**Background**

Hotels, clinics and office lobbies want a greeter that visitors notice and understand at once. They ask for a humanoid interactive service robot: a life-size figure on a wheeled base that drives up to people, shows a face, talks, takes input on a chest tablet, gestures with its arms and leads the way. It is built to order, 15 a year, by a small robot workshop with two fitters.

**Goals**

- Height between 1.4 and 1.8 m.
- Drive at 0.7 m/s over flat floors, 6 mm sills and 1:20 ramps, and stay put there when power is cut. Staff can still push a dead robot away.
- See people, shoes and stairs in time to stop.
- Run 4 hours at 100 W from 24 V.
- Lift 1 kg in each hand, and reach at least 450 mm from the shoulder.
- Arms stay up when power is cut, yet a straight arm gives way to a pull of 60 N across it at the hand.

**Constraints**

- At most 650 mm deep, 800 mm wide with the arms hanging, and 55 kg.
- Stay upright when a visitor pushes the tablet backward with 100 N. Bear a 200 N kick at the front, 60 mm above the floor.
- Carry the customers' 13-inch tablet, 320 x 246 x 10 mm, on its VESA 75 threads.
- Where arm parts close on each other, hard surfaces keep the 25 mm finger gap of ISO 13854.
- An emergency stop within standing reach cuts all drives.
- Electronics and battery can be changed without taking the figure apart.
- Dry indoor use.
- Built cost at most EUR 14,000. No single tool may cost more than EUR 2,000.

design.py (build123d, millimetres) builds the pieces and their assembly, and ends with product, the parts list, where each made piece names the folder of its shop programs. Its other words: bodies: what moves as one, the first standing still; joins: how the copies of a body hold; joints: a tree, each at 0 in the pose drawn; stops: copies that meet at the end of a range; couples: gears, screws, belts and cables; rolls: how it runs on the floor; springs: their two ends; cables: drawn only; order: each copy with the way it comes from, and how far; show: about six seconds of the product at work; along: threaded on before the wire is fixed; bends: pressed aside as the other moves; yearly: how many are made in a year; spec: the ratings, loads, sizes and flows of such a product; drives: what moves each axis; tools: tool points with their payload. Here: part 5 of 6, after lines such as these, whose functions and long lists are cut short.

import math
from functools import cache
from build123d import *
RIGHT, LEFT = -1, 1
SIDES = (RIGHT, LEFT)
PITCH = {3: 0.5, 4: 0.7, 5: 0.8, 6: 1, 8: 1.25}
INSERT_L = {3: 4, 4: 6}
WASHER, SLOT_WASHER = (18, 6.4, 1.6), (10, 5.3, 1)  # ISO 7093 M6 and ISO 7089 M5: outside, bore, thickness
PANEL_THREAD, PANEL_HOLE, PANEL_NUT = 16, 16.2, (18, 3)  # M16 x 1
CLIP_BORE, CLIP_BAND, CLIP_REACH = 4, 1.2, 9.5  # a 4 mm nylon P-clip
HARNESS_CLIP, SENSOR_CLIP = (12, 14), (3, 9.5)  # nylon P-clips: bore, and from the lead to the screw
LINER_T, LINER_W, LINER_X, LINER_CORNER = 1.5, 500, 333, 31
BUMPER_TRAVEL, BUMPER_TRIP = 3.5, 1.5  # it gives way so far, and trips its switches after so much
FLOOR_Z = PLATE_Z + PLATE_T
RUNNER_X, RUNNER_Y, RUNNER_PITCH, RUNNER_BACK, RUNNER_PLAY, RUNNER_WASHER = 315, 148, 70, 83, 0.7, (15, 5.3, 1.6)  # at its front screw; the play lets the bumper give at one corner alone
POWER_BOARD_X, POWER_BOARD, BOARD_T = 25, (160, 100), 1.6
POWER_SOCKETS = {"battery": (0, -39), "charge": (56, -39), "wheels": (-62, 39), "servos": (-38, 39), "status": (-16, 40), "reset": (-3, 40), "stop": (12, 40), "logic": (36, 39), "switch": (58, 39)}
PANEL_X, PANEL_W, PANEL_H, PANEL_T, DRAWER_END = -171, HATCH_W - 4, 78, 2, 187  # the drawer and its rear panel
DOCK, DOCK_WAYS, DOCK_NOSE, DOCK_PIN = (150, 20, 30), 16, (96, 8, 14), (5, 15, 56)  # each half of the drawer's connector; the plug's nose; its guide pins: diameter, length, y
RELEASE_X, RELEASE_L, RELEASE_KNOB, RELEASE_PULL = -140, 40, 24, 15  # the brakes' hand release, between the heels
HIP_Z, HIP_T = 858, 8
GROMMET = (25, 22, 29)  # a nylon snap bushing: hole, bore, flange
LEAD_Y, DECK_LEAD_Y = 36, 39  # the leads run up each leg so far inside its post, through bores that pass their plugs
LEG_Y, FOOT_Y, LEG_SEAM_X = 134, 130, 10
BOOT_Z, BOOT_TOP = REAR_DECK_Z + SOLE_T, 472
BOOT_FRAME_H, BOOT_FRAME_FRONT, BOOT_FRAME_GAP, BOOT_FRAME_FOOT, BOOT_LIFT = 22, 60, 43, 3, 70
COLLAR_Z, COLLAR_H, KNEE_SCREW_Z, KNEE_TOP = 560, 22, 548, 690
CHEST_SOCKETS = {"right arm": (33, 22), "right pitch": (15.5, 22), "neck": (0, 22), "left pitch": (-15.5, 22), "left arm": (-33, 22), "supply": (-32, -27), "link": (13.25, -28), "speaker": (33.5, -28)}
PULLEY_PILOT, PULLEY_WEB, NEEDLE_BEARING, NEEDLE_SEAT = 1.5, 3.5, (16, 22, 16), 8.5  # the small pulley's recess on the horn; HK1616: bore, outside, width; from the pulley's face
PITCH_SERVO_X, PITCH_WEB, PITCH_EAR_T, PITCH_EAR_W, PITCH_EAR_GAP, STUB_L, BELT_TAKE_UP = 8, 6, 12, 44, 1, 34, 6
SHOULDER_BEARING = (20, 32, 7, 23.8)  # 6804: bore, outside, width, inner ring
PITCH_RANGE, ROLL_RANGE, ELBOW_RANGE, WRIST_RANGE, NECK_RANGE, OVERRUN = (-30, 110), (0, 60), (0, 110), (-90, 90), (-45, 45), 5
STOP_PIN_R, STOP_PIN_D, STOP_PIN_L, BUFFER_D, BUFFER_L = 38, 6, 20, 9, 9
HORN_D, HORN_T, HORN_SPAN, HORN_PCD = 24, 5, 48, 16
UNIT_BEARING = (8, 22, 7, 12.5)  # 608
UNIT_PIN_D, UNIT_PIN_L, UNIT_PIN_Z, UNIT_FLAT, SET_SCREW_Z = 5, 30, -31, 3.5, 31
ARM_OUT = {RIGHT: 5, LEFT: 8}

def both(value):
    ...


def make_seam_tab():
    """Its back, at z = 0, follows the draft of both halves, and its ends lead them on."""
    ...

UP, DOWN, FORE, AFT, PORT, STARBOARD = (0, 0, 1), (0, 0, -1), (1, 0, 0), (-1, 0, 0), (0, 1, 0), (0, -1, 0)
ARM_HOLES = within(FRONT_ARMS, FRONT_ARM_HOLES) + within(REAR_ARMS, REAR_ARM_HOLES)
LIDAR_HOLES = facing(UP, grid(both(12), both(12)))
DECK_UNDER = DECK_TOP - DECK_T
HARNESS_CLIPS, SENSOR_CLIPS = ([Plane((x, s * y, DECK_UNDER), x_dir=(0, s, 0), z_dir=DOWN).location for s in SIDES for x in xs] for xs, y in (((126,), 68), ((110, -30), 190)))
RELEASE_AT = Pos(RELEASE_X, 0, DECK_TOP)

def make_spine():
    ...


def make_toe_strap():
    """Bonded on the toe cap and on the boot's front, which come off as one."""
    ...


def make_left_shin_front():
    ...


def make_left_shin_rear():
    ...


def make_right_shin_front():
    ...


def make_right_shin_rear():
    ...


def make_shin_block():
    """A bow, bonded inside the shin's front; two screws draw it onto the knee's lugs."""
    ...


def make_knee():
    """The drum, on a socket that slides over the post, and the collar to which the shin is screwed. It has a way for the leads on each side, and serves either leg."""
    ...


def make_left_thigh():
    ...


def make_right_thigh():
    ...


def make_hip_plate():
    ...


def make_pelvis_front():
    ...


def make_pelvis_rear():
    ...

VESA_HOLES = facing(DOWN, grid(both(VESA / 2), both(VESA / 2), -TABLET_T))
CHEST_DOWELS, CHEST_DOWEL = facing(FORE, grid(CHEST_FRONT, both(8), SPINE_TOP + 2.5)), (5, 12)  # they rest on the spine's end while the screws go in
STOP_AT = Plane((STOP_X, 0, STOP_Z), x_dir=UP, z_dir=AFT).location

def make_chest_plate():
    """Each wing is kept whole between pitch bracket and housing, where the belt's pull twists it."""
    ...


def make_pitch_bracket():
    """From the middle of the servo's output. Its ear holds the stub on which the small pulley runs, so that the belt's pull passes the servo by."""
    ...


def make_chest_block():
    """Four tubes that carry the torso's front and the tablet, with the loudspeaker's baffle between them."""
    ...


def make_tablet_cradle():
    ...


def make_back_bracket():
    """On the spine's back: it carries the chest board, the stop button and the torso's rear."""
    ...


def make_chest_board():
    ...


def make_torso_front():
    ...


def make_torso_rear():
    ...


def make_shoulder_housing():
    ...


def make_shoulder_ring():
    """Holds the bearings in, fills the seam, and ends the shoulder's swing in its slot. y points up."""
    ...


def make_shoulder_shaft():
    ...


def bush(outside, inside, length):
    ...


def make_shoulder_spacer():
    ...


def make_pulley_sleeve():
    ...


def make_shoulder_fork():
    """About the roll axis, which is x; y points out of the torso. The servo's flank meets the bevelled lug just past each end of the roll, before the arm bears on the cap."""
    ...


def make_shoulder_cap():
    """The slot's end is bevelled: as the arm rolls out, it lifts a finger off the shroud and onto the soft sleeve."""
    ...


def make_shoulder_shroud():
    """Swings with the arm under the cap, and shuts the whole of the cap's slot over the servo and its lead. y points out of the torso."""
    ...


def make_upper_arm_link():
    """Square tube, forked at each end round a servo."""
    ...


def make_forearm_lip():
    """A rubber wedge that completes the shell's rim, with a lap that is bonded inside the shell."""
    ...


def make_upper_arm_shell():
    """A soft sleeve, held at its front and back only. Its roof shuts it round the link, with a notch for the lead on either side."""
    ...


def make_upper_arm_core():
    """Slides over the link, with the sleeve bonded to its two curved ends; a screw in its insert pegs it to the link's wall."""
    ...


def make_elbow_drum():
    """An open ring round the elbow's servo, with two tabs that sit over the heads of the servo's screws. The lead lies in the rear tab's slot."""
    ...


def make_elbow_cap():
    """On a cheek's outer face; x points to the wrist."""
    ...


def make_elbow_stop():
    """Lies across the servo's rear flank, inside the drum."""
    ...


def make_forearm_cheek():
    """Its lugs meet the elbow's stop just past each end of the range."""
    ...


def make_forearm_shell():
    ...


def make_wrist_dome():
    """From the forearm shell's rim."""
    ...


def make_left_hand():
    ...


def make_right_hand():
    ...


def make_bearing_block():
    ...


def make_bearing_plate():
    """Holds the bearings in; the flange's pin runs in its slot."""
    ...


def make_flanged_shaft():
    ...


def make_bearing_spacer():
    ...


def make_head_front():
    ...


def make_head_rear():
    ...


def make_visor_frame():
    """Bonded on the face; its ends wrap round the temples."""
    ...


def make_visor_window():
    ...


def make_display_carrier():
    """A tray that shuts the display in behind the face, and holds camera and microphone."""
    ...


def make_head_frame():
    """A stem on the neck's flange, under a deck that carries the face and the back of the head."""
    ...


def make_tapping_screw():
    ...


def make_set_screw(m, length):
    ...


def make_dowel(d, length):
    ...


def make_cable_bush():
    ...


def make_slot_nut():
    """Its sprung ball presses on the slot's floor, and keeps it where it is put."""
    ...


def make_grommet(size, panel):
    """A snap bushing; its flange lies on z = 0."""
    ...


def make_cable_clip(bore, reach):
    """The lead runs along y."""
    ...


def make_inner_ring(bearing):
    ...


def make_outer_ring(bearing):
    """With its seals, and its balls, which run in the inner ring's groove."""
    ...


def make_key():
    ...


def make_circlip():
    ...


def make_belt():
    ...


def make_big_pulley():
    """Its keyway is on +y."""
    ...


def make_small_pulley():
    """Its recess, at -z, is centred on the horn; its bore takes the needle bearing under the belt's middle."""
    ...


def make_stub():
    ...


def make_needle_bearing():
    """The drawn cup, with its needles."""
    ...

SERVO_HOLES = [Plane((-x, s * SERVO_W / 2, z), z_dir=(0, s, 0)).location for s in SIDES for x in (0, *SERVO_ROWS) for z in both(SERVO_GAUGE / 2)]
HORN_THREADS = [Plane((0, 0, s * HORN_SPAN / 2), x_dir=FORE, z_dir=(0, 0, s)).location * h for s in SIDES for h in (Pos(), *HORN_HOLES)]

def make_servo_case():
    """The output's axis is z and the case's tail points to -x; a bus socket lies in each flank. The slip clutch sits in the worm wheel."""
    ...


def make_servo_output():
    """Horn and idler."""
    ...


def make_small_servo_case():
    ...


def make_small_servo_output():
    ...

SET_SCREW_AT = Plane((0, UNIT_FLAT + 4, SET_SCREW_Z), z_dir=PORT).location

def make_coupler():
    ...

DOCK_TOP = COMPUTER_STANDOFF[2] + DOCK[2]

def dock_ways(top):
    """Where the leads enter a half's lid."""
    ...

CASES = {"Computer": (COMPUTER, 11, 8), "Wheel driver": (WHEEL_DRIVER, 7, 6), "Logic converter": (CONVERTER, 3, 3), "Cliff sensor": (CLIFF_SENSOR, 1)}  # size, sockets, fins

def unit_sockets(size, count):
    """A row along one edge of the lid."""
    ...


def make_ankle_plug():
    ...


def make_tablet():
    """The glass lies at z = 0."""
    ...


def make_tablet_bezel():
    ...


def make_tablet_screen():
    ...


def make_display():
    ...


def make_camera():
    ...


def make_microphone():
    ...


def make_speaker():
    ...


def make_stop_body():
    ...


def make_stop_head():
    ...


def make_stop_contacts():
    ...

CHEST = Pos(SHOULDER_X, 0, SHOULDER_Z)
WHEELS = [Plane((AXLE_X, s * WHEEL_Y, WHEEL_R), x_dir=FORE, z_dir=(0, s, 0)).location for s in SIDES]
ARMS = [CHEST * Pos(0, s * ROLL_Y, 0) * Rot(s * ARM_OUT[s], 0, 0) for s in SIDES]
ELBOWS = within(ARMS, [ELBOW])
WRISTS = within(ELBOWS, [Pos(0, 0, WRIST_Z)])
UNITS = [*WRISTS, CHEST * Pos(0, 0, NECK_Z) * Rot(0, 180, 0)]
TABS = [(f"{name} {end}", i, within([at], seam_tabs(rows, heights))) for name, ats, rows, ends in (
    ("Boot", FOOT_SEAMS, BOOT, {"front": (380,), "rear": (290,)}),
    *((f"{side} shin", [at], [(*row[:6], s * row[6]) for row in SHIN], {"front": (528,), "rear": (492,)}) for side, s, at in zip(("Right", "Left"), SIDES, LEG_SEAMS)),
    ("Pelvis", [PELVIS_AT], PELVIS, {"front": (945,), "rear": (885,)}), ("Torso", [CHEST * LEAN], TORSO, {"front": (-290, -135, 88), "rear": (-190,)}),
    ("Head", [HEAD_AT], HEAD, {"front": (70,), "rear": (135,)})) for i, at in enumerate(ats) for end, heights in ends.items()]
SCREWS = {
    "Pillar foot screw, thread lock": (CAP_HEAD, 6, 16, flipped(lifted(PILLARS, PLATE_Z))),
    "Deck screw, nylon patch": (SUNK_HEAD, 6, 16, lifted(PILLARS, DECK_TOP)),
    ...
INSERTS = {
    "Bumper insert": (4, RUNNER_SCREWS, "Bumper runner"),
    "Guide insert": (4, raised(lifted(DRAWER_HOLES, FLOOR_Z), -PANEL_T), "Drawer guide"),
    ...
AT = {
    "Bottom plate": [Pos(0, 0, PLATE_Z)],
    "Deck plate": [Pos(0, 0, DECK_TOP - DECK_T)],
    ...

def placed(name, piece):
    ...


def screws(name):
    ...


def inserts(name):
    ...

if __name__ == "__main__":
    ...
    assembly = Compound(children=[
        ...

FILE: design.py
        *placed("Toe strap", make_toe_strap()),  # Toe strap
        *placed("Ankle plug", make_ankle_plug()),  # Ankle plug
        *placed("Right shin front", make_right_shin_front()),  # Right shin front
        *placed("Right shin rear", make_right_shin_rear()),  # Right shin rear
        *placed("Left shin front", make_left_shin_front()),  # Left shin front
        *placed("Left shin rear", make_left_shin_rear()),  # Left shin rear
        *placed("Shin block", make_shin_block()),  # Shin block
        *placed("Seam tab", make_seam_tab()),  # Seam tab
        *placed("Knee", make_knee()),  # Knee
        *placed("Knee slot nut", make_slot_nut()),  # Knee slot nut
        *placed("Right thigh", make_right_thigh()),  # Right thigh
        *placed("Left thigh", make_left_thigh()),  # Left thigh
        *placed("Thigh slot nut", make_slot_nut()),  # Thigh slot nut
        *placed("Large washer", bush(*WASHER)),  # Large washer
        *placed("Hip plate", make_hip_plate()),  # Hip plate
        *placed("Grommet", make_grommet(GROMMET, HIP_T)),  # Grommet
        *placed("Cable clip", make_cable_clip(CLIP_BORE, CLIP_REACH)),  # Cable clip
        *placed("Pelvis front", make_pelvis_front()),  # Pelvis front
        *placed("Pelvis rear", make_pelvis_rear()),  # Pelvis rear
        *placed("Spine", make_spine()),  # Spine
        *placed("Spine slot nut", make_slot_nut()),  # Spine slot nut
        *placed("Chest plate", make_chest_plate()),  # Chest plate
        *placed("Chest dowel", make_dowel(*CHEST_DOWEL)),  # Chest dowel
        *placed("Chest block", make_chest_block()),  # Chest block
        *placed("Tablet cradle", make_tablet_cradle()),  # Tablet cradle
        *placed("Back bracket", make_back_bracket()),  # Back bracket
        *placed("Torso front", make_torso_front()),  # Torso front
        *placed("Torso rear", make_torso_rear()),  # Torso rear
        *placed("Tablet", make_tablet()),  # Tablet
        *placed("Tablet bezel", make_tablet_bezel()),  # Tablet bezel
        *placed("Tablet screen", make_tablet_screen()),  # Tablet screen
        *placed("Loudspeaker", make_speaker()),  # Loudspeaker
        *placed("Loudspeaker screw", make_tapping_screw()),  # Loudspeaker screw
        *placed("Chest board", make_chest_board()),  # Chest board
        *placed("Stop button body", make_stop_body()),  # Stop button body
        *placed("Stop button head", make_stop_head()),  # Stop button head
        *placed("Stop button contacts", make_stop_contacts()),  # Stop button contacts
        *placed("Stop button nut", bush(29, 22, 6)),  # Stop button nut
        *placed("Shoulder housing", make_shoulder_housing()),  # Shoulder housing

        *placed("Shoulder bearing inner ring", make_inner_ring(SHOULDER_BEARING)),  # Shoulder bearing inner ring
        *placed("Shoulder bearing outer ring", make_outer_ring(SHOULDER_BEARING)),  # Shoulder bearing outer ring
        *placed("Shoulder spacer", make_shoulder_spacer()),  # Shoulder spacer
        *placed("Shoulder ring", make_shoulder_ring()),  # Shoulder ring
        *placed("Shoulder shaft", make_shoulder_shaft()),  # Shoulder shaft
        *placed("Pulley sleeve", make_pulley_sleeve()),  # Pulley sleeve
        *placed("Key", make_key()),  # Key
        *placed("Big pulley", make_big_pulley()),  # Big pulley
        *placed("Circlip", make_circlip()),  # Circlip
        *placed("Timing belt", make_belt()),  # Timing belt
        *placed("Slot washer", bush(*SLOT_WASHER)),  # Slot washer
        *placed("Pitch bracket", make_pitch_bracket()),  # Pitch bracket
        *placed("Pulley stub", make_stub()),  # Pulley stub
        *placed("Stub set screw, thread lock", make_set_screw(5, 8)),  # Stub set screw, thread lock
        *placed("Needle bearing", make_needle_bearing()),  # Needle bearing
        *placed("Small pulley", make_small_pulley()),  # Small pulley
        *placed("Pitch servo case", make_servo_case()),  # Pitch servo case
        *placed("Pitch servo output", make_servo_output()),  # Pitch servo output
        *placed("Shoulder fork", make_shoulder_fork()),  # Shoulder fork
        *placed("Shoulder cap", make_shoulder_cap()),  # Shoulder cap
        *placed("Shoulder shroud", make_shoulder_shroud()),  # Shoulder shroud
        *placed("Shaft bush", make_cable_bush()),  # Shaft bush
        *placed("Stop pin", make_dowel(STOP_PIN_D, STOP_PIN_L)),  # Stop pin
        *placed("Stop buffer", bush(BUFFER_D, STOP_PIN_D - 0.5, BUFFER_L)),  # Stop buffer
        *placed("Roll servo case", make_servo_case()),  # Roll servo case
        *placed("Roll servo output", make_servo_output()),  # Roll servo output
        *placed("Upper arm link", make_upper_arm_link()),  # Upper arm link
        *placed("Upper arm core", make_upper_arm_core()),  # Upper arm core
        *placed("Upper arm shell", make_upper_arm_shell()),  # Upper arm shell
        *placed("Elbow servo case", make_servo_case()),  # Elbow servo case
        *placed("Elbow servo output", make_servo_output()),  # Elbow servo output
        *placed("Elbow stop", make_elbow_stop()),  # Elbow stop
        *placed("Elbow drum", make_elbow_drum()),  # Elbow drum
        *placed("Forearm shell", make_forearm_shell()),  # Forearm shell
        *placed("Forearm lip", make_forearm_lip()),  # Forearm lip
        *placed("Forearm cheek", make_forearm_cheek()),  # Forearm cheek
        *placed("Elbow cap", make_elbow_cap()),  # Elbow cap
        *placed("Wrist dome", make_wrist_dome()),  # Wrist dome
        *placed("Right hand", make_right_hand()),  # Right hand
        *placed("Left hand", make_left_hand()),  # Left hand
        *placed("Bearing block", make_bearing_block()),  # Bearing block
        *placed("Bearing plate", make_bearing_plate()),  # Bearing plate
        *placed("Flanged shaft", make_flanged_shaft()),  # Flanged shaft
        *placed("Servo coupler", make_coupler()),  # Servo coupler
        *placed("Small servo case", make_small_servo_case()),  # Small servo case
        *placed("Small servo output", make_small_servo_output()),  # Small servo output
        *placed("Unit bearing inner ring", make_inner_ring(UNIT_BEARING)),  # Unit bearing inner ring
        *placed("Unit bearing outer ring", make_outer_ring(UNIT_BEARING)),  # Unit bearing outer ring
        *placed("Bearing spacer", make_bearing_spacer()),  # Bearing spacer
        *placed("Flange pin", make_dowel(UNIT_PIN_D, UNIT_PIN_L)),  # Flange pin
        *placed("Coupler set screw, thread lock", make_set_screw(4, 4)),  # Coupler set screw, thread lock
        *placed("Head front", make_head_front()),  # Head front
        *placed("Head rear", make_head_rear()),  # Head rear
        *placed("Head frame", make_head_frame()),  # Head frame
        *placed("Display carrier", make_display_carrier()),  # Display carrier
        *placed("Visor frame", make_visor_frame()),  # Visor frame
        *placed("Visor window", make_visor_window()),  # Visor window
        *placed("Face display", make_display()),  # Face display
        *placed("Camera", make_camera()),  # Camera
        *placed("Microphone", make_microphone()),  # Microphone
        *screws("Pillar foot screw, thread lock"),  # Pillar foot screw, thread lock
        *screws("Deck screw, nylon patch"),  # Deck screw, nylon patch
        *screws("Axle block screw, thread lock"),  # Axle block screw, thread lock
        *screws("Axle cap screw, thread lock"),  # Axle cap screw, thread lock
        *screws("Castor screw, thread lock"),  # Castor screw, thread lock
        *screws("Bridge screw, thread lock"),  # Bridge screw, thread lock
        *screws("Roller arm screw, thread lock"),  # Roller arm screw, thread lock
        *screws("Guide screw, nylon patch"),  # Guide screw, nylon patch
        *screws("Cliff mount screw, nylon patch"),  # Cliff mount screw, nylon patch
        *screws("Unit screw, nylon patch"),  # Unit screw, nylon patch
        *screws("Drawer screw, nylon patch"),  # Drawer screw, nylon patch
        *screws("Computer screw, nylon patch"),  # Computer screw, nylon patch
        *screws("Battery strap screw, nylon patch"),  # Battery strap screw, nylon patch
        *screws("Drawer socket screw, nylon patch"),  # Drawer socket screw, nylon patch
        *screws("Power board screw"),  # Power board screw
        *screws("Fan screw"),  # Fan screw
        *screws("Spring seat screw, nylon patch"),  # Spring seat screw, nylon patch
        *screws("Bumper switch screw, nylon patch"),  # Bumper switch screw, nylon patch
        *screws("Liner screw, nylon patch"),  # Liner screw, nylon patch
        *screws("Depth sensor screw"),  # Depth sensor screw
        *screws("Deck clip screw"),  # Deck clip screw
        *screws("Lidar screw"),  # Lidar screw
        *screws("Post foot screw, thread lock"),  # Post foot screw, thread lock
        *screws("Post head screw, thread lock"),  # Post head screw, thread lock
        *screws("Spine screw, thread lock"),  # Spine screw, thread lock
        *screws("Bracket foot screw, thread lock"),  # Bracket foot screw, thread lock
        *screws("Bracket screw, thread lock"),  # Bracket screw, thread lock
        *screws("Sole screw"),  # Sole screw
        *screws("Heel screw"),  # Heel screw
        *screws("Boot screw"),  # Boot screw
        *screws("Shin block screw"),  # Shin block screw
        *screws("Shin screw"),  # Shin screw
        *screws("Knee screw"),  # Knee screw
        *screws("Thigh screw"),  # Thigh screw
        *screws("Hip frame screw"),  # Hip frame screw
        *screws("Pelvis screw"),  # Pelvis screw
        *screws("Chest plate screw, thread lock"),  # Chest plate screw, thread lock
        *screws("Chest block screw"),  # Chest block screw
        *screws("Tablet screw"),  # Tablet screw
        *screws("Cradle screw"),  # Cradle screw
        *screws("Back bracket screw"),  # Back bracket screw
        *screws("Chest board screw"),  # Chest board screw
        *screws("Torso screw"),  # Torso screw
        *screws("Housing screw, thread lock"),  # Housing screw, thread lock
        *screws("Ring screw, thread lock"),  # Ring screw, thread lock
        *screws("Pitch servo screw, thread lock"),  # Pitch servo screw, thread lock
        *screws("Pitch bracket screw, thread lock"),  # Pitch bracket screw, thread lock
        *screws("Pulley screw, thread lock"),  # Pulley screw, thread lock
        *screws("Fork screw, thread lock"),  # Fork screw, thread lock
        *screws("Ear screw, thread lock"),  # Ear screw, thread lock
        *screws("Cap screw"),  # Cap screw
        *screws("Shroud screw"),  # Shroud screw
        *screws("Roll servo screw, thread lock"),  # Roll servo screw, thread lock
        *screws("Elbow servo screw, thread lock"),  # Elbow servo screw, thread lock
        *screws("Elbow stop screw, thread lock"),  # Elbow stop screw, thread lock
        *screws("Arm shell screw"),  # Arm shell screw
        *screws("Horn screw, thread lock"),  # Horn screw, thread lock
        *screws("Elbow cap screw"),  # Elbow cap screw
        *screws("Cheek screw, thread lock"),  # Cheek screw, thread lock
        *screws("Dome screw"),  # Dome screw
        *screws("Bearing plate screw, thread lock"),  # Bearing plate screw, thread lock
        *screws("Small servo screw, thread lock"),  # Small servo screw, thread lock
        *screws("Flange screw, thread lock"),  # Flange screw, thread lock
        *screws("Neck screw, thread lock"),  # Neck screw, thread lock
        *screws("Clip screw"),  # Clip screw
        *screws("Carrier screw"),  # Carrier screw
        *screws("Head screw"),  # Head screw
        *inserts("Bumper insert"),  # Bumper insert
        *inserts("Guide insert"),  # Guide insert
        *inserts("Cliff insert"),  # Cliff insert
        *inserts("Rear cliff insert"),  # Rear cliff insert
        *inserts("Depth insert"),  # Depth insert
        *inserts("Boot insert"),  # Boot insert
        *inserts("Shin block insert"),  # Shin block insert
        *inserts("Knee insert"),  # Knee insert
        *inserts("Hip frame insert"),  # Hip frame insert
        *inserts("Pelvis insert"),  # Pelvis insert
        *inserts("Cradle insert"),  # Cradle insert
        *inserts("Torso insert"),  # Torso insert
        *inserts("Chest board insert"),  # Chest board insert
        *inserts("Cap insert"),  # Cap insert
        *inserts("Arm shell insert"),  # Arm shell insert
        *inserts("Forearm insert"),  # Forearm insert
        *inserts("Carrier insert"),  # Carrier insert
        *inserts("Clip insert"),  # Clip insert
        *inserts("Head insert"),  # Head insert
    ])


# ---------------------------------------------------------------- Pieces

WHITE, BLACK, ANODISED = "#e9dccd paint", "#1d1d1f paint", "aluminium"
ALLOY, SHEET_ALLOY, EXTRUSION, MILD_STEEL, BAR_STEEL = "aluminium 6061-T6", "aluminium 5052-H32", "aluminium 6063-T6", "mild steel S235", "steel C45"
MADE = [
    (MILD_STEEL, "zinc steel", ("Bottom plate", "Axle cap", "Castor bridge", "Post bracket")),
    ("stainless steel 304", "bright steel", ("Bumper spring",)),
    (BAR_STEEL, "bright steel", ("Shoulder shaft",)),
    ("alloy steel 42CrMo4", "bright steel", ("Flanged shaft",)),  # from quenched and tempered bar
    (ALLOY, ANODISED, ("Deck plate", "Pillar", "Axle block", "Hip plate", "Chest plate", "Pitch bracket", "Shoulder housing", "Shoulder spacer", "Pulley sleeve", "Shoulder fork", "Bearing block", "Bearing plate", "Bearing spacer")),
    (ALLOY, "black anodised aluminium", ("Front roller arm", "Rear roller arm", "Shoulder ring", "Forearm cheek")),
    (EXTRUSION, ANODISED, ("Leg post", "Spine")),
    (EXTRUSION, "black anodised aluminium", ("Upper arm link",)),
    (SHEET_ALLOY, ANODISED, ("Battery strap",)),
    (SHEET_ALLOY, "#77787c paint", ("Slot liner", "Service drawer")),
    ("ABS", WHITE, ("Base shell", "Well floor", "Well wall", "Bumper", "Sole", "Boot front", "Boot rear", "Right shin front", "Right shin rear", "Left shin front", "Left shin rear", "Pelvis front", "Pelvis rear",
                    "Torso front", "Torso rear", "Head front", "Head rear")),
    ("PA12", WHITE, ("Toe cap", "Boot pad", "Right thigh", "Left thigh", "Shoulder cap", "Forearm shell", "Wrist dome", "Right hand", "Left hand")),
    ("PA12", BLACK, ("Instep insert", "Toe strap", "Knee", "Shoulder shroud", "Elbow drum", "Elbow cap", "Visor frame", "Tablet cradle")),
    ("PA12", "dark grey plastic", ("Bumper runner", "Spring seat", "Liner bracket", "Depth mount", "Boot frame", "Shin block", "Hip frame", "Chest block", "Back bracket", "Upper arm core", "Display carrier",
                                   "Head frame", "Drawer guide", "Cliff mount", "Rear cliff mount", "Seam tab")),
    ("rubber CR", "#e9dccd plastic", ("Upper arm shell", "Forearm lip")),
    ("acrylic", "#3d3d40 plastic", ("Visor window",)),
    ("FR4", "green plastic", ("Power board", "Chest board")),
    (ALLOY, ANODISED, ("Elbow stop",)),
    (SHEET_ALLOY, ANODISED, ("Battery tray",)),
]


def xyz(vector):
    return [round(v, 3) for v in Vector(vector)]


def point(frame, *local):
    return xyz((frame * Pos(*local)).position)


def direction(frame, local):
    return xyz((frame * Pos(*local)).position - frame.position)


def threads(places, m, length, pitch=None, male=False):
    return [{"male": male, "d": m, "pitch": pitch or PITCH[m], "from": point(p, 0, 0, 0), "to": point(p, 0, 0, -length)} for p in places]


def bought(what, material, finish, grams, thread_list=None):
    return {"bought": what, "material": material, "finish": finish, "grams": grams} | ({"threads": thread_list} if thread_list else {})


HUB_MOTOR = "8-inch brushless hub motor 24 V 250 W, 4 N m rated, 12 N m peak, with solid tyre, spring-applied 4 N m brake with cable release, Hall sensors and 1024-line encoder"
BUS_SERVO = ("RS-485 bus servo 24 V with a 28 mm 25 W brushless motor and self-locking steel worm gearing 600:1, 7.5 N m rated at 1.25 A, 15 N m peak at 2.5 A, 75 degrees a second, "
             "with a friction clutch in the worm wheel that slips at 15 N m, a 12-bit magnetic encoder on the output, horn and idler in ball bearings")
SMALL_BUS_SERVO = "RS-485 bus servo, standard case, 24 V, steel gears, 2 N m rated, 4.4 N m peak at 1.2 A, with 12-bit magnetic encoder"
CASTOR = "50 mm swivel castor with a square plate and a rubber tread, 40 kg"
RELEASE = "pull control M16 x 1, turn to lock, 15 mm stroke, with two 4 mm Bowden cables and 1 NC contact"
STOP_BUTTON, FAN, TABLET = "22 mm emergency stop button with a 40 mm mushroom head, turn to release, 2 NC", "axial fan 60 x 60 x 15, 12 V 1.6 W", "13-inch touch tablet, VESA 75, 12 V 10 W"
BOUGHT = {
    "Hub motor stator": bought(HUB_MOTOR, "steel", "steel", 1450),
    "Hub motor rotor": bought(HUB_MOTOR, "aluminium", "#b9aca2 aluminium", 750),
    "Tyre": bought(HUB_MOTOR, "rubber", "black rubber", 550),
    "Castor plate": bought(CASTOR, "zinc steel", "zinc steel", 86),
    "Castor fork": bought(CASTOR, "zinc steel", "zinc steel", 93),
    "Castor wheel": bought(CASTOR, "rubber", "grey", 33),
    "Anti-tip roller": bought("polyamide wheel 35 x 11, plain bore 6, 40 kg", "PA6", "black plastic", 11.5),
    "Roller axle, thread lock": bought("shoulder screw 6 x 12, M5, ISO 7379, 12.9", "alloy steel 12.9", "blackened steel", 6.4, threads([Pos(0, 0, -2.5)], 5, 7, male=True)),
    "Runner screw, nylon patch": bought("shoulder screw 5 x 6, M4, 12.9", "alloy steel 12.9", "blackened steel", 3.4, threads([Pos(0, 0, -2)], 4, 6, male=True)),
    "Runner washer": bought("nylon washer 5.3 x 15 x 1.6", "PA6", "white plastic", 0.3),
    "Bumper switch": bought("slotted optical switch, 5 mm slot, 5 to 24 V, on while its beam is clear", "PBT", "black plastic", 1.5),
    "Brake release body": bought(RELEASE, "brass", "nickel", 60, threads([Pos()], PANEL_THREAD, 14, 1, True)),
    "Brake release knob": bought(RELEASE, "PA6", "red plastic", 10),
    "Drawer plug": bought("blind-mate drawer connector, plug with guide pins, 12 contacts 35 A and 60 signal contacts", "PBT", "dark grey plastic", 130),
    "Drawer socket": bought("blind-mate drawer connector, floating finger-safe socket, 12 contacts 35 A and 60 signal contacts", "PBT", "dark grey plastic", 140),
    "Battery": bought("lithium-ion battery 24 V 20 Ah with protection board, thermistor and 40 A fuse", "ABS", "blue plastic", 3400),
    "Computer": bought("mini computer 12 V 25 W with USB, RS-485, 5 V serial port, digital inputs, fan header, audio output and Wi-Fi", "aluminium", "dark grey paint", 480),
    "Wheel driver": bought("two-channel brushless motor driver 24 V, 15 A a channel and 30 A at peak, with RS-485, inhibit input, two forward-stop inputs, two brake outputs and brake resistor", "aluminium", "black paint", 350),
    "Logic converter": bought("DC-DC converter 24 V to 12 V 5 A, current-limited and short-circuit proof", "aluminium", "aluminium", 110),
    "Cliff sensor": bought("infrared time-of-flight cliff sensor 5 V, serial bus", "ABS", "black plastic", 10),
    "Depth sensor": bought("time-of-flight depth sensor, 8 x 8 zones over 60 x 60 degrees, 3.5 m, 15 Hz, 5 V, serial bus", "ABS", "black plastic", 5),
    "Lidar": bought("360 degree lidar scanner, 12 m, 5 V 1 W", "PC", "black plastic", 47, threads(LIDAR_HOLES, 3, 6)),
    "Fan frame": bought(FAN, "PBT", "black plastic", 24),
    "Fan rotor": bought(FAN, "PBT", "dark grey plastic", 17),
    "Main switch": {"bought": "SWITCH rocker", "finish": "black plastic"},
    "Reset button": bought("16 mm momentary push button, 1 NO, 24 V 2 A", "PBT", "blue plastic", 7, threads([Pos()], PANEL_THREAD, 16, 1, True)),
    "Charge socket": bought("GX16 panel socket, 3 pins, 7 A", "zinc alloy", "nickel", 12, threads([Pos()], PANEL_THREAD, 12, 1, True)),
    "Ultrasonic sensor": bought("ultrasonic sensor M16, 5 V", "PBT", "black plastic", 9, threads([Pos()], PANEL_THREAD, 24, 1, True)),
    **dict.fromkeys(("Panel nut", "Brake release nut"), bought("panel nut M16 x 1", "brass", "nickel", 2, threads([Pos(0, 0, PANEL_NUT[1])], PANEL_THREAD, PANEL_NUT[1], 1))),
    "Board standoff": {"bought": "STANDOFF M3x10"},
    "Computer standoff": {"bought": "STANDOFF M4x8"},
    "Fan nut": {"bought": "ISO10511 M4"},
    "Slot washer": {"bought": "ISO7089 M5"},
    "Battery pad": bought("self-adhesive EPDM foam strip 25 x 3", "foam", "black foam", 1.8),
    "Grommet": bought("nylon snap bushing for a 25 mm hole, bore 22, panels to 8 mm", "PA6", "black plastic", 1.6) | {"flexible": True},
    "Deck grommet": bought("nylon snap bushing for a 25 mm hole, bore 22, panels to 6 mm", "PA6", "black plastic", 1.4) | {"flexible": True},
    "Liner grommet": bought("nylon snap bushing for an 8 mm hole, bore 6, panels to 2 mm", "PA6", "black plastic", 0.2) | {"flexible": True},
    "Cable clip": bought("nylon P-clip 4 mm, 10 wide, M4, black", "PA6", "black plastic", 0.5),
    "Harness clip": bought("nylon P-clip 12 mm, 10 wide, M4, black", "PA6", "black plastic", 0.95),
    "Sensor lead clip": bought("nylon P-clip 3 mm, 10 wide, M4, black", "PA6", "black plastic", 0.5),
    **dict.fromkeys(("Bracket slot nut", "Knee slot nut", "Thigh slot nut", "Spine slot nut"),
                    bought("T-slot nut with sprung ball for profile, slot 8, M6, steel", "mild steel", "zinc steel", 13.8, threads([Pos(0, 0, 1.2)], 6, 7.6))),
    "Ankle plug": bought("snap-in hole plug 23 mm, nylon", "PA6", "black plastic", 1.2) | {"flexible": True},
    "Tablet": bought(TABLET, "aluminium", "aluminium", 620, threads(VESA_HOLES, 4, 7)),
    "Tablet bezel": bought(TABLET, "glass", "#0c0c0d plastic", 55),
    "Tablet screen": bought(TABLET, "glass", "#cfc4b0 plastic", 125),
    "Loudspeaker": bought("52 mm loudspeaker with a square frame, 4 ohm, 5 W", "zinc steel", "black steel", 106),
    "Loudspeaker screw": {"bought": "TAPPING 2.9x9.5"},
    "Stop button body": bought(STOP_BUTTON, "PA6", "yellow plastic", 14, threads([Pos()], 22, 13, 1.5, True)),
    "Stop button head": bought(STOP_BUTTON, "PA6", "red plastic", 14),
    "Stop button nut": bought(STOP_BUTTON, "PA6", "grey plastic", 4, threads([Pos(0, 0, 6)], 22, 6, 1.5)),
    "Stop button contacts": bought(STOP_BUTTON, "PA6", "grey plastic", 28),
    **dict.fromkeys(("Shoulder bearing inner ring", "Shoulder bearing outer ring"), {"bought": "BEARING 6804"}),
    **dict.fromkeys(("Unit bearing inner ring", "Unit bearing outer ring"), {"bought": "BEARING 608"}),
    "Key": bought("parallel key DIN6885 A 6 x 6 x 20, steel C45", "steel C45", "bright steel", 5.3),
    "Circlip": bought("shaft circlip DIN 471 20 x 1.2, groove 19 x 1.3", "spring steel", "blackened spring steel", 1.3),
    "Big pulley": bought("timing pulley AT5, 40 teeth, 25 mm belt, bored 20, keyway", "aluminium 6061", "aluminium", 240),
    "Small pulley": bought("timing pulley AT5, 24 teeth, 25 mm belt, bored 22 R6, recessed and drilled for a servo horn", "aluminium 6061", "aluminium", 54),
    "Needle bearing": bought("drawn cup needle bearing HK1616, 16 x 22 x 16", "bearing steel", "steel", 15),
    "Pulley stub": bought(f"hardened and ground shaft {NEEDLE_BEARING[0]} h6 x {STUB_L}, chamfered", "hardened steel, 60 HRC", "ground steel", 55),
    "Chest dowel": bought(f"hardened dowel pin {CHEST_DOWEL[0]} m6 x {CHEST_DOWEL[1]}, steel, ISO 8734", "hardened steel, 60 HRC", "ground steel", 1.8),
    "Timing belt": bought("timing belt AT5 with steel cords, 5 mm pitch, 25 wide, endless, 375 long, 75 teeth", "TPE", "black rubber", 32) | {"flexible": True},
    **dict.fromkeys(("Pitch servo case", "Roll servo case", "Elbow servo case"), bought(BUS_SERVO, "aluminium", "#1d1d1f paint", 370, threads(SERVO_HOLES, 4, 7.5))),
    **dict.fromkeys(("Pitch servo output", "Roll servo output", "Elbow servo output"), bought(BUS_SERVO, "steel", "black steel", 30, threads(HORN_THREADS, 3, HORN_T))),
    "Small servo case": bought(SMALL_BUS_SERVO, "aluminium", "#1d1d1f paint", 70),
    "Small servo output": bought(SMALL_BUS_SERVO, "steel", "steel", 2),
    "Servo coupler": bought("servo shaft coupler, 25-tooth spline to 8 mm bore", "aluminium", "aluminium", 7, threads([SET_SCREW_AT * Pos(0, 0, 0.5)], 4, 4)),
    "Stub set screw, thread lock": {"bought": "ISO4026 M5x8"},
    "Coupler set screw, thread lock": {"bought": "ISO4026 M4x4"},
    "Stop pin": bought(f"hardened dowel pin {STOP_PIN_D} m6 x {STOP_PIN_L}, steel, ISO 8734", "hardened steel, 60 HRC", "ground steel", 4.4),
    "Flange pin": bought(f"hardened dowel pin {UNIT_PIN_D} m6 x {UNIT_PIN_L}, steel, ISO 8734", "hardened steel, 60 HRC", "ground steel", 4.6),
    "Large washer": bought("large washer ISO7093 M6, 18 x 1.6, zinc steel", "mild steel", "zinc steel", 2.8),
    "Shaft bush": bought("flanged plain bush 8 x 10 x 7.5, flange 15, plastic", "PA6", "dark grey plastic", 0.45),
    "Stop buffer": bought("rubber sleeve 5.5 x 9 x 9", "rubber", "black rubber", 0.4),
    "Face display": bought("7-inch USB display with driver board, USB hub and microphone input, 5 V 3 W", "glass", "black plastic", 170),
    "Camera": bought("USB camera module, 10 mm barrel, 5 V", "aluminium", "black plastic", 5),
    "Microphone": bought("electret microphone capsule 9.7 x 4.5", "aluminium", "aluminium", 0.7),
    **{name: {"bought": f"{kind} M{m}x{length}"} for name, (kind, m, length, _) in SCREWS.items()},
    **{name: {"bought": f"INSERT M{m}x{INSERT_L[m]}"} for name, (m, _, _) in INSERTS.items()},
}
for name in ("Head screw", "Elbow cap screw", "Shroud screw", "Roll servo screw, thread lock", "Elbow servo screw, thread lock"):
    BOUGHT[name]["finish"] = "blackened steel"


def copies(name, part=0, of=1):
    """The copies' names, or one of so many equal shares of them."""
    count = len(AT[name]) // of
    return [f"{name}-{i + 1}" for i in range(part * count, (part + 1) * count)]


def share(names, part, of=2):
    return [copy for name in names for copy in copies(name, part, of)]


def joined(name, host, how):
    """Each copy of a piece with the copy of the host that it belongs to."""
    return [[copy, f"{host}-{i * len(AT[host]) // len(AT[name]) + 1}", how] for i, copy in enumerate(copies(name))]


# ---------------------------------------------------------------- Bodies and axes

SIDE_NAMES = ("right", "left")
TAB_HOSTS = dict(zip(copies("Seam tab"), [f"{name}-{i + 1}" for name, i, places in TABS for _ in places]))
UNIT_FIXED = ("Bearing block", "Unit bearing outer ring", "Bearing plate", "Bearing plate screw, thread lock", "Small servo case", "Small servo screw, thread lock")
UNIT_TURNING = ("Flanged shaft", "Unit bearing inner ring", "Bearing spacer", "Flange pin", "Servo coupler", "Coupler set screw, thread lock", "Small servo output", "Flange screw, thread lock")
BODIES = {"frame": ["Bottom plate-1"], "stop button": ["Stop button head-1"], "brake release": ["Brake release knob-1"],
          "bumper": share(("Bumper", "Bumper runner", "Bumper insert", "Runner screw, nylon patch", "Runner washer"), 0, 1),
          "head": share(UNIT_TURNING, 2, 3) + share(("Head front", "Head rear", "Head frame", "Display carrier", "Visor frame", "Visor window", "Face display", "Camera", "Microphone",
                                                      "Carrier screw", "Carrier insert", "Head screw", "Head insert", "Clip insert"), 0, 1)
          + share(("Cable clip", "Clip screw"), 2, 3) + [tab for tab, host in TAB_HOSTS.items() if host.startswith("Head")]}


def hinge(name, on, moves, frame, axis, limits=None):
    return {"name": name, "type": "hinge", "on": on, "moves": moves, "at": xyz(frame.position), "axis": xyz(axis)} | ({"range": list(limits)} if limits else {})


def drive(joint, fixed, moving, i, rated, peak, speed, **more):
    return {"joint": joint, "by": [f"{fixed}-{i + 1}", f"{moving}-{i + 1}"], "rated": rated, "peak": peak, "speed": speed, **more}


JOINTS = [hinge("neck", "frame", "head", UNITS[2], UP, NECK_RANGE),
          {"name": "stop button", "type": "slide", "on": "frame", "moves": "stop button", "at": point(CHEST * STOP_AT, 0, 0, 30), "axis": list(FORE), "range": [0, 5],
           "holds_by": ["Stop button head-1", "Stop button body-1"]},
          {"name": "brake release", "type": "slide", "on": "frame", "moves": "brake release", "at": xyz(RELEASE_AT.position), "axis": list(UP), "range": [0, RELEASE_PULL],
           "holds_by": ["Brake release knob-1", "Brake release body-1"]},
          {"name": "bumper", "type": "slide", "on": "frame", "moves": "bumper", "at": [RUNNER_X - RUNNER_PITCH / 2, 0, FLOOR_Z], "axis": list(AFT), "range": [0, BUMPER_TRAVEL]}]
for name, copy, at in zip([f"{side} {end} roller" for end in ("front", "rear") for side in SIDE_NAMES], copies("Anti-tip roller"), AT["Anti-tip roller"]):
    BODIES[name] = [copy]
    JOINTS.append(hinge(name, "frame", name, at, PORT))
DRIVES = [drive("neck", "Small servo case", "Small servo output", 2, 1.5, 4, 60)]
for i, (s, side) in enumerate(zip(SIDES, SIDE_NAMES)):
    BODIES |= {
        f"{side} wheel": share(("Hub motor rotor", "Tyre"), i),
        f"{side} castor fork": share(["Castor fork"], i),
        f"{side} castor wheel": share(["Castor wheel"], i),
        f"{side} pitch pulley": share(("Pitch servo output", "Small pulley", "Pulley screw, thread lock", "Needle bearing"), i),
        f"{side} shoulder": share(("Shoulder shaft", "Shoulder bearing inner ring", "Shoulder spacer", "Pulley sleeve", "Key", "Big pulley", "Circlip", "Shoulder fork", "Fork screw, thread lock", "Stop pin", "Stop buffer",
                                   "Shaft bush", "Roll servo output", "Ear screw, thread lock", "Shoulder cap", "Cap insert", "Cap screw"), i),
        f"{side} upper arm": share(("Upper arm link", "Roll servo case", "Roll servo screw, thread lock", "Elbow servo case", "Elbow servo screw, thread lock", "Elbow drum", "Upper arm shell",
                                    "Elbow stop", "Elbow stop screw, thread lock", "Arm shell insert", "Arm shell screw", "Upper arm core", "Shoulder shroud", "Shroud screw"), i),
        f"{side} forearm": share(("Forearm cheek", "Elbow servo output", "Horn screw, thread lock", "Elbow cap", "Elbow cap screw", "Cheek screw, thread lock", "Forearm shell", "Forearm lip", "Forearm insert",
                                  "Wrist dome", "Dome screw"), i) + share(UNIT_FIXED, i, 3),
        f"{side} hand": [f"{side.title()} hand-1", *share(UNIT_TURNING, i, 3)],
    }
    JOINTS += [
        hinge(f"{side} wheel", "frame", f"{side} wheel", WHEELS[i], PORT),
        hinge(f"{side} castor swivel", "frame", f"{side} castor fork", AT["Castor fork"][i], UP),
        hinge(f"{side} castor wheel", f"{side} castor fork", f"{side} castor wheel", AT["Castor wheel"][i], PORT),
        hinge(f"{side} shoulder pitch", "frame", f"{side} shoulder", AT["Shoulder spacer"][i], STARBOARD, PITCH_RANGE),
        hinge(f"{side} pitch pulley", "frame", f"{side} pitch pulley", AT["Pitch servo output"][i], STARBOARD),
        hinge(f"{side} shoulder roll", f"{side} shoulder", f"{side} upper arm", ARMS[i], (s, 0, 0), [a - ARM_OUT[s] for a in ROLL_RANGE]),
        hinge(f"{side} elbow", f"{side} upper arm", f"{side} forearm", ELBOWS[i], direction(ELBOWS[i], STARBOARD), ELBOW_RANGE),
        hinge(f"{side} wrist", f"{side} forearm", f"{side} hand", WRISTS[i], direction(WRISTS[i], UP), WRIST_RANGE),
    ]
    DRIVES += [  # without power, the wheels are held by their brakes and the arms by their worms; 32 N at the hand slips a roll clutch, 53 N a pitch or elbow clutch
        drive(f"{side} wheel", "Hub motor stator", "Hub motor rotor", i, 4, 10, 400, brake=True),
        drive(f"{side} shoulder pitch", "Pitch servo case", "Pitch servo output", i, 12, 24, 45),
        drive(f"{side} shoulder roll", "Roll servo case", "Roll servo output", i, 7.5, 15, 45),
        drive(f"{side} elbow", "Elbow servo case", "Elbow servo output", i, 7.5, 15, 60),
        drive(f"{side} wrist", "Small servo case", "Small servo output", i, 2, 4, 60),
    ]

JOINS = [join for row in (
    ("Well wall", "Base shell", "glue"), ("Well floor", "Well wall", "glue"), ("Bumper runner", "Bumper", "glue"), ("Liner bracket", "Slot liner", "glue"), ("Depth mount", "Slot liner", "glue"),
    ("Main switch", "Service drawer", "snap"), ("Battery pad", "Battery strap", "glue"),
    ("Board standoff", "Service drawer", "press"), ("Computer standoff", "Service drawer", "press"),
    ("Grommet", "Hip plate", "snap"), ("Deck grommet", "Deck plate", "snap"), ("Liner grommet", "Slot liner", "snap"),
    ("Boot frame", "Boot front", "glue"), ("Boot pad", "Boot front", "glue"), ("Instep insert", "Boot front", "glue"), ("Ankle plug", "Boot front", "snap"),
    ("Toe strap", "Boot front", "glue"), ("Toe strap", "Toe cap", "glue"), ("Pelvis front", "Hip frame", "glue"),
    ("Shoulder bearing inner ring", "Shoulder shaft", "press"), ("Unit bearing inner ring", "Flanged shaft", "press"), ("Stop pin", "Shoulder fork", "press"), ("Stop buffer", "Stop pin", "press"),
    ("Needle bearing", "Small pulley", "press"), ("Chest dowel", "Chest plate", "press"), ("Upper arm shell", "Upper arm core", "glue"), ("Forearm lip", "Forearm shell", "glue"),
    ("Shaft bush", "Shoulder shaft", "press"), ("Circlip", "Shoulder shaft", "snap"), ("Flange pin", "Flanged shaft", "press"),
    ("Small servo output", "Servo coupler", "press"),  # a spline that is pushed on by hand
    ("Visor frame", "Head front", "glue"), ("Visor window", "Visor frame", "glue"), ("Display carrier", "Head front", "glue"), ("Camera", "Display carrier", "glue"), ("Microphone", "Display carrier", "glue"),
    *((name, host, "press") for name, (_, _, host) in INSERTS.items() if name != "Guide insert"),  # knurled, and melted in
) for join in joined(*row)]
JOINS += [[tab, host, "glue"] for tab, host in TAB_HOSTS.items()]
JOINS += [[insert, guide, "press"] for insert, guide in zip(copies("Guide insert"), copies("Drawer guide"))]
JOINS += [[f"Shin block-{i + 1}", f"{side.title()} shin front-1", "glue"] for i, side in enumerate(SIDE_NAMES)]


# ---------------------------------------------------------------- Order of assembly

def put(name, way=UP, travel=40, part=0, of=1, along_with=()):
    """Steps that bring copies in from a way given in their own frame; those that come the same way share a step."""
    steps = {}
    for copy in copies(name, part, of):
        number = int(copy.rsplit("-", 1)[1])
        steps.setdefault(tuple(direction(AT[name][number - 1], way)), []).extend([copy, *(f"{other}-{number}" for other in along_with)])
    return [{"put": names, "from": list(heading), "travel": travel} for heading, names in steps.items()]


def group(name, steps, way, travel):
    """Built on the bench, then brought in."""
    return [{"group": name, "steps": steps}, {"put": [f"@{name}"], "from": xyz(way), "travel": travel}]


def tabbed(name, i=0):
    """A formed half, and then its seam tabs."""
    half = f"{name}-{i + 1}"
    return [{"put": [half]}, *({"put": [tab], "from": direction(at, DOWN), "travel": 10} for (tab, host), at in zip(TAB_HOSTS.items(), AT["Seam tab"]) if host == half)]


def unit_steps(i):
    """The bearings are pressed onto the shaft by their inner rings, and then slide into the block."""
    mine = {"part": i, "of": 3}
    rings = {"of": 6, "along_with": ["Unit bearing inner ring"]}
    spindle = [*put("Flanged shaft", **mine), *put("Flange pin", DOWN, **mine), *put("Bearing plate", UP, 50, **mine), *put("Unit bearing outer ring", part=2 * i, **rings), *put("Bearing spacer", **mine),
               *put("Unit bearing outer ring", part=2 * i + 1, **rings)]
    return [*put("Bearing block", **mine), *group(f"spindle {i + 1}", spindle, direction(UNITS[i], DOWN), 60), *put("Bearing plate screw, thread lock", **mine),
            *put("Servo coupler", **mine), *put("Coupler set screw, thread lock", **mine), *put("Small servo case", along_with=["Small servo output"], **mine), *put("Small servo screw, thread lock", **mine)]


def arm_steps(i):
    side, mine, down = SIDE_NAMES[i], {"part": i, "of": 2}, direction(ARMS[i], DOWN)
    sleeve = [*put("Upper arm core", **mine), *put("Arm shell insert", **mine), *put("Upper arm shell", UP, 90, **mine)]
    lowered = dict.fromkeys(share(("Upper arm shell", "Upper arm core", "Arm shell insert"), i), xyz(Vector(down) * 13))  # the sleeve is pegged once the cap's flange has passed it
    upper = [*put("Upper arm link", **mine), *put("Elbow servo case", FORE, 80, along_with=["Elbow servo output"], **mine), *put("Elbow stop", **mine), *put("Elbow stop screw, thread lock", **mine),
             *put("Elbow drum", PORT, 60, **mine), *put("Elbow servo screw, thread lock", **mine),
             *group(f"{side} upper arm shell", sleeve, direction(ARMS[i], UP), 130), *put("Roll servo case", FORE, 80, along_with=["Roll servo output"], **mine), *put("Roll servo screw, thread lock", **mine),
             *put("Shoulder shroud", PORT, **mine), *put("Shroud screw", **mine)]
    cap = group(f"{side} shoulder cap", [*put("Shoulder cap", **mine), *put("Cap insert", **mine)], (0, SIDES[i], 0), 100)
    fore = [*unit_steps(i), *put("Forearm cheek", DOWN, part=2 * i, of=4), *put("Forearm cheek", UP, part=2 * i + 1, of=4), *put("Cheek screw, thread lock", **mine),
            *group(f"{side} forearm shell", [*put("Forearm shell", **mine), *put("Forearm insert", **mine), *put("Forearm lip", UP, 60, **mine)], direction(ARMS[i], UP), 220),
            *put("Wrist dome", DOWN, **mine), *put("Dome screw", **mine), *put(f"{side.title()} hand", DOWN), *put("Flange screw, thread lock", UP, 120, i, 3)]
    # On the bench, the bearings are pressed onto the bare shaft by their inner rings, and the housing slides over them
    rings, inward = {"of": 4, "along_with": ["Shoulder bearing inner ring"]}, [0, -SIDES[i], 0]
    return [*put("Shoulder shaft", **mine), *put("Shaft bush", **mine), {"put": share(["Shoulder ring"], i), "from": inward, "travel": 100},
            *put("Shoulder bearing outer ring", DOWN, 100, 2 * i + 1, **rings), *put("Shoulder spacer", DOWN, 90, **mine), *put("Shoulder bearing outer ring", DOWN, 70, 2 * i, **rings),
            *put("Shoulder housing", DOWN, 100, **mine), *put("Ring screw, thread lock", **mine),
            *put("Pulley sleeve", DOWN, 50, **mine), *put("Key", **mine), *put("Big pulley", DOWN, 45, **mine), *put("Circlip", DOWN, 10, **mine),
            *group(f"{side} fork", [*put("Shoulder fork", **mine), *put("Stop pin", **mine), *put("Stop buffer", **mine)], (0, SIDES[i], 0), 30), *put("Fork screw, thread lock", travel=60, **mine),
            *group(f"{side} upper arm", upper, (0, SIDES[i], 0), 50), *put("Ear screw, thread lock", **mine),
            cap[0], cap[1] | {"aside": lowered}, *put("Cap screw", **mine), *put("Arm shell screw", **mine),
            *group(f"{side} forearm", fore, down, 70), *put("Horn screw, thread lock", **mine), *put("Elbow cap", **mine), *put("Elbow cap screw", **mine)]


def shoulder_steps(i):
    mine, side = {"part": i, "of": 2}, SIDE_NAMES[i]
    servo = [*put("Pitch servo case", along_with=["Pitch servo output"], **mine), *put("Small pulley", **mine), *put("Pulley screw, thread lock", **mine), *put("Needle bearing", **mine)]
    bracket = [*put("Pitch bracket", **mine), *group(f"{side} pitch servo", servo, AFT, 50), *put("Pulley stub", DOWN, **mine), *put("Stub set screw, thread lock", **mine),
               *put("Pitch servo screw, thread lock", **mine)]  # the stub centres the servo before it is tightened
    return [*group(f"{side} arm", arm_steps(i), AFT, 100), *put("Housing screw, thread lock", **mine), *group(f"{side} pitch drive", bracket, AFT, 60),
            {"put": share(["Timing belt"], i), "in_place": "wound"},  # hung on the small pulley before the stub goes in, and slipped over the big pulley while the bracket is loose
            *put("Slot washer", **mine), *put("Pitch bracket screw, thread lock", **mine)]


def side_steps(i):
    mine, side = {"part": i, "of": 2}, SIDE_NAMES[i]
    castor = [*put("Castor bridge", **mine), *put("Castor plate", DOWN, 70, along_with=["Castor fork", "Castor wheel"], **mine), *put("Castor screw, thread lock", travel=70, **mine)]
    guide = [*put("Drawer guide", part=i, of=4), *put("Guide insert", **mine)]
    steps = group(f"{side} castor", castor, UP, 80)
    for k, end, mount, insert in ((i, "Front", "Cliff mount", "Cliff insert"), (i + 2, "Rear", "Rear cliff mount", "Rear cliff insert")):
        corner = {"part": k, "of": 4}
        steps += group(f"{side} {end.lower()} roller", [*put(f"{end} roller arm", **mine), *put("Anti-tip roller", **corner), *put("Roller axle, thread lock", **corner)], DOWN, 40)
        steps += group(f"{side} {end.lower()} cliff sensor", [*put(mount, **mine), *put(insert, **mine), *put("Cliff sensor", **corner), *put("Unit screw, nylon patch", **corner)], UP, 40)
    arm_screws = [copy for copy, at in zip(copies("Roller arm screw, thread lock"), ARM_HOLES) if at.position.Y * SIDES[i] > 0]
    return [*steps, {"put": arm_screws, "from": list(UP), "travel": 40}, *group(f"{side} rear guide", guide, UP, 30),
            {"put": share(("Hub motor stator", "Hub motor rotor", "Tyre"), i), "from": [0, SIDES[i], 0], "travel": 70}]


def leg_steps(i):
    """Shin and boot are screwed on last, and come off again without harm: that opens the post brackets, the knee's screw and the leads."""
    mine, side = {"part": i, "of": 2}, SIDE_NAMES[i]
    boot = [*tabbed("Boot front", i), *put("Instep insert", AFT, 140, **mine), *put("Ankle plug", **mine),
            *group(f"{side} boot frame", [*put("Boot frame", **mine), *put("Boot insert", **mine)], DOWN, 30), *group(f"{side} toe", [*put("Toe cap", **mine), *put("Toe strap", **mine)], FORE, 120)]
    shin_front = [*tabbed(f"{side.title()} shin front"), *group(f"{side} shin block", [*put("Shin block", **mine), *put("Shin block insert", **mine)], AFT, 90)]
    return [{"group": f"{side} boot front", "steps": boot}, {"put": [f"@{side} boot front"], "path": [[0, 0, BOOT_LIFT], [200, 0, 0]]}, *put("Heel screw", **mine),
            *group(f"{side} boot rear", tabbed("Boot rear", i), AFT, 120), *put("Boot screw", **mine), *put("Boot pad", PORT, 20, **mine),
            *group(f"{side} shin front", shin_front, FORE, 120), *put("Shin block screw", **mine), *group(f"{side} shin rear", tabbed(f"{side.title()} shin rear"), AFT, 120), *put("Shin screw", **mine)]


def washered(name, part):
    """Each screw comes in with its washer on it."""
    return [step for screw, washer in zip(copies(name), copies("Large washer", part, 3))
            for step in group(f"{screw} with washer", [{"put": [screw]}, {"put": [washer], "from": list(FORE), "travel": 20}], AFT, 70)]


def clip_steps(i):
    return [*put("Cable clip", travel=20, part=i, of=3), *put("Clip screw", travel=20, part=i, of=3)]


def strap_steps(i):
    mine = {"part": i, "of": 2}
    return group(f"battery strap {i + 1}", [*put("Battery strap", **mine), *put("Battery pad", DOWN, 110, **mine)], UP, 110)


def inserted(name, insert, way, travel):
    """Each copy gets its inserts on the bench."""
    count = len(AT[name])
    return [step for i in range(count) for step in group(f"{name.lower()} {i + 1}", [*put(name, part=i, of=count), *put(insert, part=i, of=count)], way, travel)]


ORDER = [
    *put("Bottom plate"), *put("Axle block"), *put("Axle block screw, thread lock"),
    *side_steps(0), *side_steps(1), *put("Bridge screw, thread lock"), *put("Axle cap"), *put("Axle cap screw, thread lock"),
    *put("Cliff mount screw, nylon patch"), *put("Drawer guide", part=1, of=2), *put("Guide screw, nylon patch"), *put("Drawer socket"), *put("Drawer socket screw, nylon patch"),
    *put("Bumper switch"), *put("Bumper switch screw, nylon patch"), *put("Spring seat"), *put("Spring seat screw, nylon patch"),

    # The battery is changed from the front, with liner and bumper off
    *put("Battery tray"), *put("Battery", UP, 110), *strap_steps(0), *strap_steps(1), *put("Battery strap screw, nylon patch"),
    *put("Pillar"), *put("Pillar foot screw, thread lock"),
    *group("deck", [*put("Deck plate"), *put("Deck grommet"), *put("Harness clip"), *put("Sensor lead clip"), *put("Deck clip screw"), *put("Brake release body", UP, 50, along_with=["Brake release knob"]),
                    *put("Brake release nut", UP, 50)], UP, 60), *put("Deck screw, nylon patch"), *put("Leg post", UP, 170), *put("Post foot screw, thread lock"),
    *put("Bracket slot nut", FORE, 660, 0, 3), *put("Bracket slot nut", FORE, 660, 1, 3), *(step for i in (0, 1) for step in (
        *put("Post bracket", FORE, part=i, of=3), *put("Bracket foot screw, thread lock", part=i, of=3), *put("Bracket screw, thread lock", part=i, of=3))),
    *group("base shell", [*put("Base shell"), *put("Well wall", DOWN, 240), *put("Well floor", DOWN, 180)], UP, 850), *put("Sole", UP, 680), *put("Sole screw"),
    *put("Knee slot nut", FORE, 340), *inserted("Knee", "Knee insert", UP, 340), *washered("Knee screw", 0),
    *put("Thigh slot nut", FORE, 100), *put("Right thigh", UP, 200), *put("Left thigh", UP, 200),
    *washered("Thigh screw", 1), *leg_steps(0), *leg_steps(1),
    *group("hips", [*put("Hip plate"), *put("Spine"), *put("Spine screw, thread lock"), *put("Bracket slot nut", FORE, 380, 2, 3), *put("Post bracket", FORE, part=2, of=3), *put("Bracket foot screw, thread lock", part=2, of=3),
                    *put("Bracket screw, thread lock", part=2, of=3), *put("Grommet")], UP, 100), *put("Post head screw, thread lock"),
    *put("Spine slot nut", FORE, 160), *group("chest plate", [*put("Chest plate"), *put("Chest dowel", DOWN)], FORE, 40), *put("Chest plate screw, thread lock"), *shoulder_steps(0), *shoulder_steps(1),
    *group("neck", unit_steps(2), AFT, 90), *put("Neck screw, thread lock"), *clip_steps(0), *clip_steps(1),
    *group("chest block", [*put("Chest block"), *put("Loudspeaker"), *put("Loudspeaker screw")], FORE, 40), *put("Chest block screw", travel=20),
    *group("torso front", tabbed("Torso front"), FORE, 200),
    *group("tablet", [*put("Tablet cradle"), *put("Cradle insert"), *put("Tablet", along_with=["Tablet bezel", "Tablet screen"]), *put("Tablet screw")], FORE, 60), *put("Cradle screw", travel=130),
    *group("back", [*put("Back bracket"), *put("Torso insert"), *put("Chest board insert"), *put("Stop button body", along_with=["Stop button head"]), *put("Stop button nut", travel=70),
                    *put("Stop button contacts", DOWN, 60), *put("Chest board", UP, 90), *put("Chest board screw")], AFT, 100), *washered("Back bracket screw", 2),
    *group("torso rear", tabbed("Torso rear"), AFT, 150), *put("Torso screw"),
    *group("pelvis front", [*put("Hip frame"), *put("Hip frame insert"), *put("Pelvis insert"), *group("pelvis shell", tabbed("Pelvis front"), FORE, 140)], FORE, 260), *put("Hip frame screw"),
    *group("pelvis rear", tabbed("Pelvis rear"), AFT, 140), *put("Pelvis screw"),
    *group("head frame", [*put("Head frame"), *put("Head insert"), *put("Clip insert"), *clip_steps(2)], UP, 60), *put("Flange screw, thread lock", UP, 90, 2, 3),
    *group("face", [*tabbed("Head front"), *put("Visor frame", FORE), *put("Visor window"),
                    *group("display", [*put("Display carrier"), *put("Carrier insert"), *put("Microphone"), *put("Camera"), *put("Face display")], AFT, 80)], FORE, 120), *put("Carrier screw"),
    *group("head rear", tabbed("Head rear"), AFT, 130), *put("Head screw"),
    # Drawer, bumper and liner go in last, and come out of the finished robot; nothing that wears or fails needs the base shell off
    *group("drawer", [*put("Service drawer"), *put("Board standoff", DOWN), *put("Computer standoff", DOWN), *put("Main switch"), *put("Reset button"), *put("Charge socket"),
                      *put("Ultrasonic sensor"), *put("Panel nut"), *put("Fan frame", DOWN, along_with=["Fan rotor"]), *put("Fan screw"), *put("Fan nut"),
                      *put("Computer"), *put("Wheel driver"), *put("Logic converter"), *put("Drawer plug"), *put("Computer screw, nylon patch"), *put("Power board"), *put("Power board screw")], AFT, 400),
    *put("Drawer screw, nylon patch"),
    *put("Bumper spring", UP, 120), *group("bumper", [*put("Bumper"), *inserted("Bumper runner", "Bumper insert", AFT, 150)], FORE, 160), *put("Runner washer"), *put("Runner screw, nylon patch"),
    *group("slot liner", [*put("Slot liner"), *put("Liner bracket", AFT), *put("Liner grommet", travel=15), *put("Lidar", FORE, 70), *put("Lidar screw"), *inserted("Depth mount", "Depth insert", FORE, 60),
                          *put("Depth sensor"), *put("Depth sensor screw")], FORE, 130), *put("Liner screw, nylon patch"),
]


# ---------------------------------------------------------------- Cables

def cable(d, colour, *stops):
    """Through stops of (body, point) or (body, point, direction); a direction left out follows the stops on either side."""
    points = [Vector(stop[1]) for stop in stops]
    through = []
    for i, stop in enumerate(stops):
        legs = [(points[k + 1] - points[k]).normalized() for k in (i - 1, i) if 0 <= k < len(stops) - 1]
        through.append([stop[0], xyz(points[i]), xyz(Vector(stop[2]) if len(stop) > 2 else sum(legs, Vector()).normalized())])
    return {"d": d, "finish": f"{colour} rubber", "through": through}


def twin(*stops):
    """A red and a black core, side by side."""
    return [cable(1.5, colour, *[(body, Vector(at) + Vector(0, y, 0), *way) for body, at, *way in stops]) for colour, y in zip(("red", "black"), both(1))]


def on(body, frame, *points):
    return [(body, point(frame, *p)) for p in points]


def via(*points):
    return on("frame", Pos(), *points)


def leaving(frame, local, way=UP, body="frame"):
    return body, point(frame, *local), direction(frame, way)


def entering(frame, local, way=UP, body="frame"):
    return body, point(frame, *local), direction(frame, [-v for v in way])


def power(socket):
    return AT["Power board"][0], (*POWER_SOCKETS[socket], BOARD_T)


def chest(socket):
    return AT["Chest board"][0], (*CHEST_SOCKETS[socket], BOARD_T)


def case(name, socket, copy=0):
    return AT[name][copy], unit_sockets(*CASES[name][:2])[socket]


def arched(d, colour, start, end, top):
    """Up out of one socket of the drawer and down into another, low enough to pass the hatch."""
    a, b = (Vector(*point(frame, *local)[:2], top) for frame, local in (start, end))
    reach = (b - a).normalized() * (4 * d + 8)
    return cable(d, colour, leaving(*start), *via(*([a + reach, b - reach] if (b - a).length > 3 * reach.length else [(a + b) / 2])), entering(*end))


def dock(half, s, rank):
    """A way of the drawer's connector, counted inward from its end on that side."""
    return AT[f"Drawer {half}"][0], dock_ways(DOCK[2] if half == "plug" else DOCK_TOP)[rank if s == LEFT else -1 - rank]


def in_harness(s, y, z, way):
    """Through the big clip under the deck, side by side with others."""
    middle = (HARNESS_CLIPS[s > 0] * Pos(0, 0, HARNESS_CLIP[0] / 2 + CLIP_BAND)).position + Vector(0, s * y, z)
    return [("frame", middle + Vector(way) * along, way) for along in both(6)]


def up_to_harness(s, rank, y, z):
    start = leaving(*dock("socket", s, rank))
    return [start, *via((DRAWER_END + 4, start[1][1] + s * 10, 122), (166, s * (56 + y), 168 + z)), *in_harness(s, y, z, AFT)]


def up_leg(s, rank, bundle, x, y):
    """From the drawer's socket under the deck, up beside a post, and through the hip plate."""
    line = s * (LEG_Y - LEAD_Y + y)
    return [*up_to_harness(s, rank, *bundle), *via((70, s * (78 + bundle[0]), 166 + bundle[1]), (x + 24, line - s * 4, 156 + bundle[1])),
            *(("frame", (x, line, z), UP) for z in (DECK_UNDER - 6, BOOT_TOP, KNEE_TOP, HIP_Z + 30))]


def from_release(x, y, s, bundle):
    """Forward from the brakes' release, over the drawer."""
    return [leaving(RELEASE_AT, (x, y, -RELEASE_L), DOWN), *via((RELEASE_X + 14 + x, y + s * 5, 132), (-84, s * 26, 132 + x), (60, s * (58 + bundle[0]), 172 + bundle[1])), *in_harness(s, *bundle, FORE)]


def into_liner(k):
    """Over the bumper and through the liner's back."""
    return [*via((228, AT["Liner grommet"][k].position.Y, 180)), entering(AT["Liner grommet"][k], (0, 0, -LINER_T / 2), (-0.25, 0, 1))]
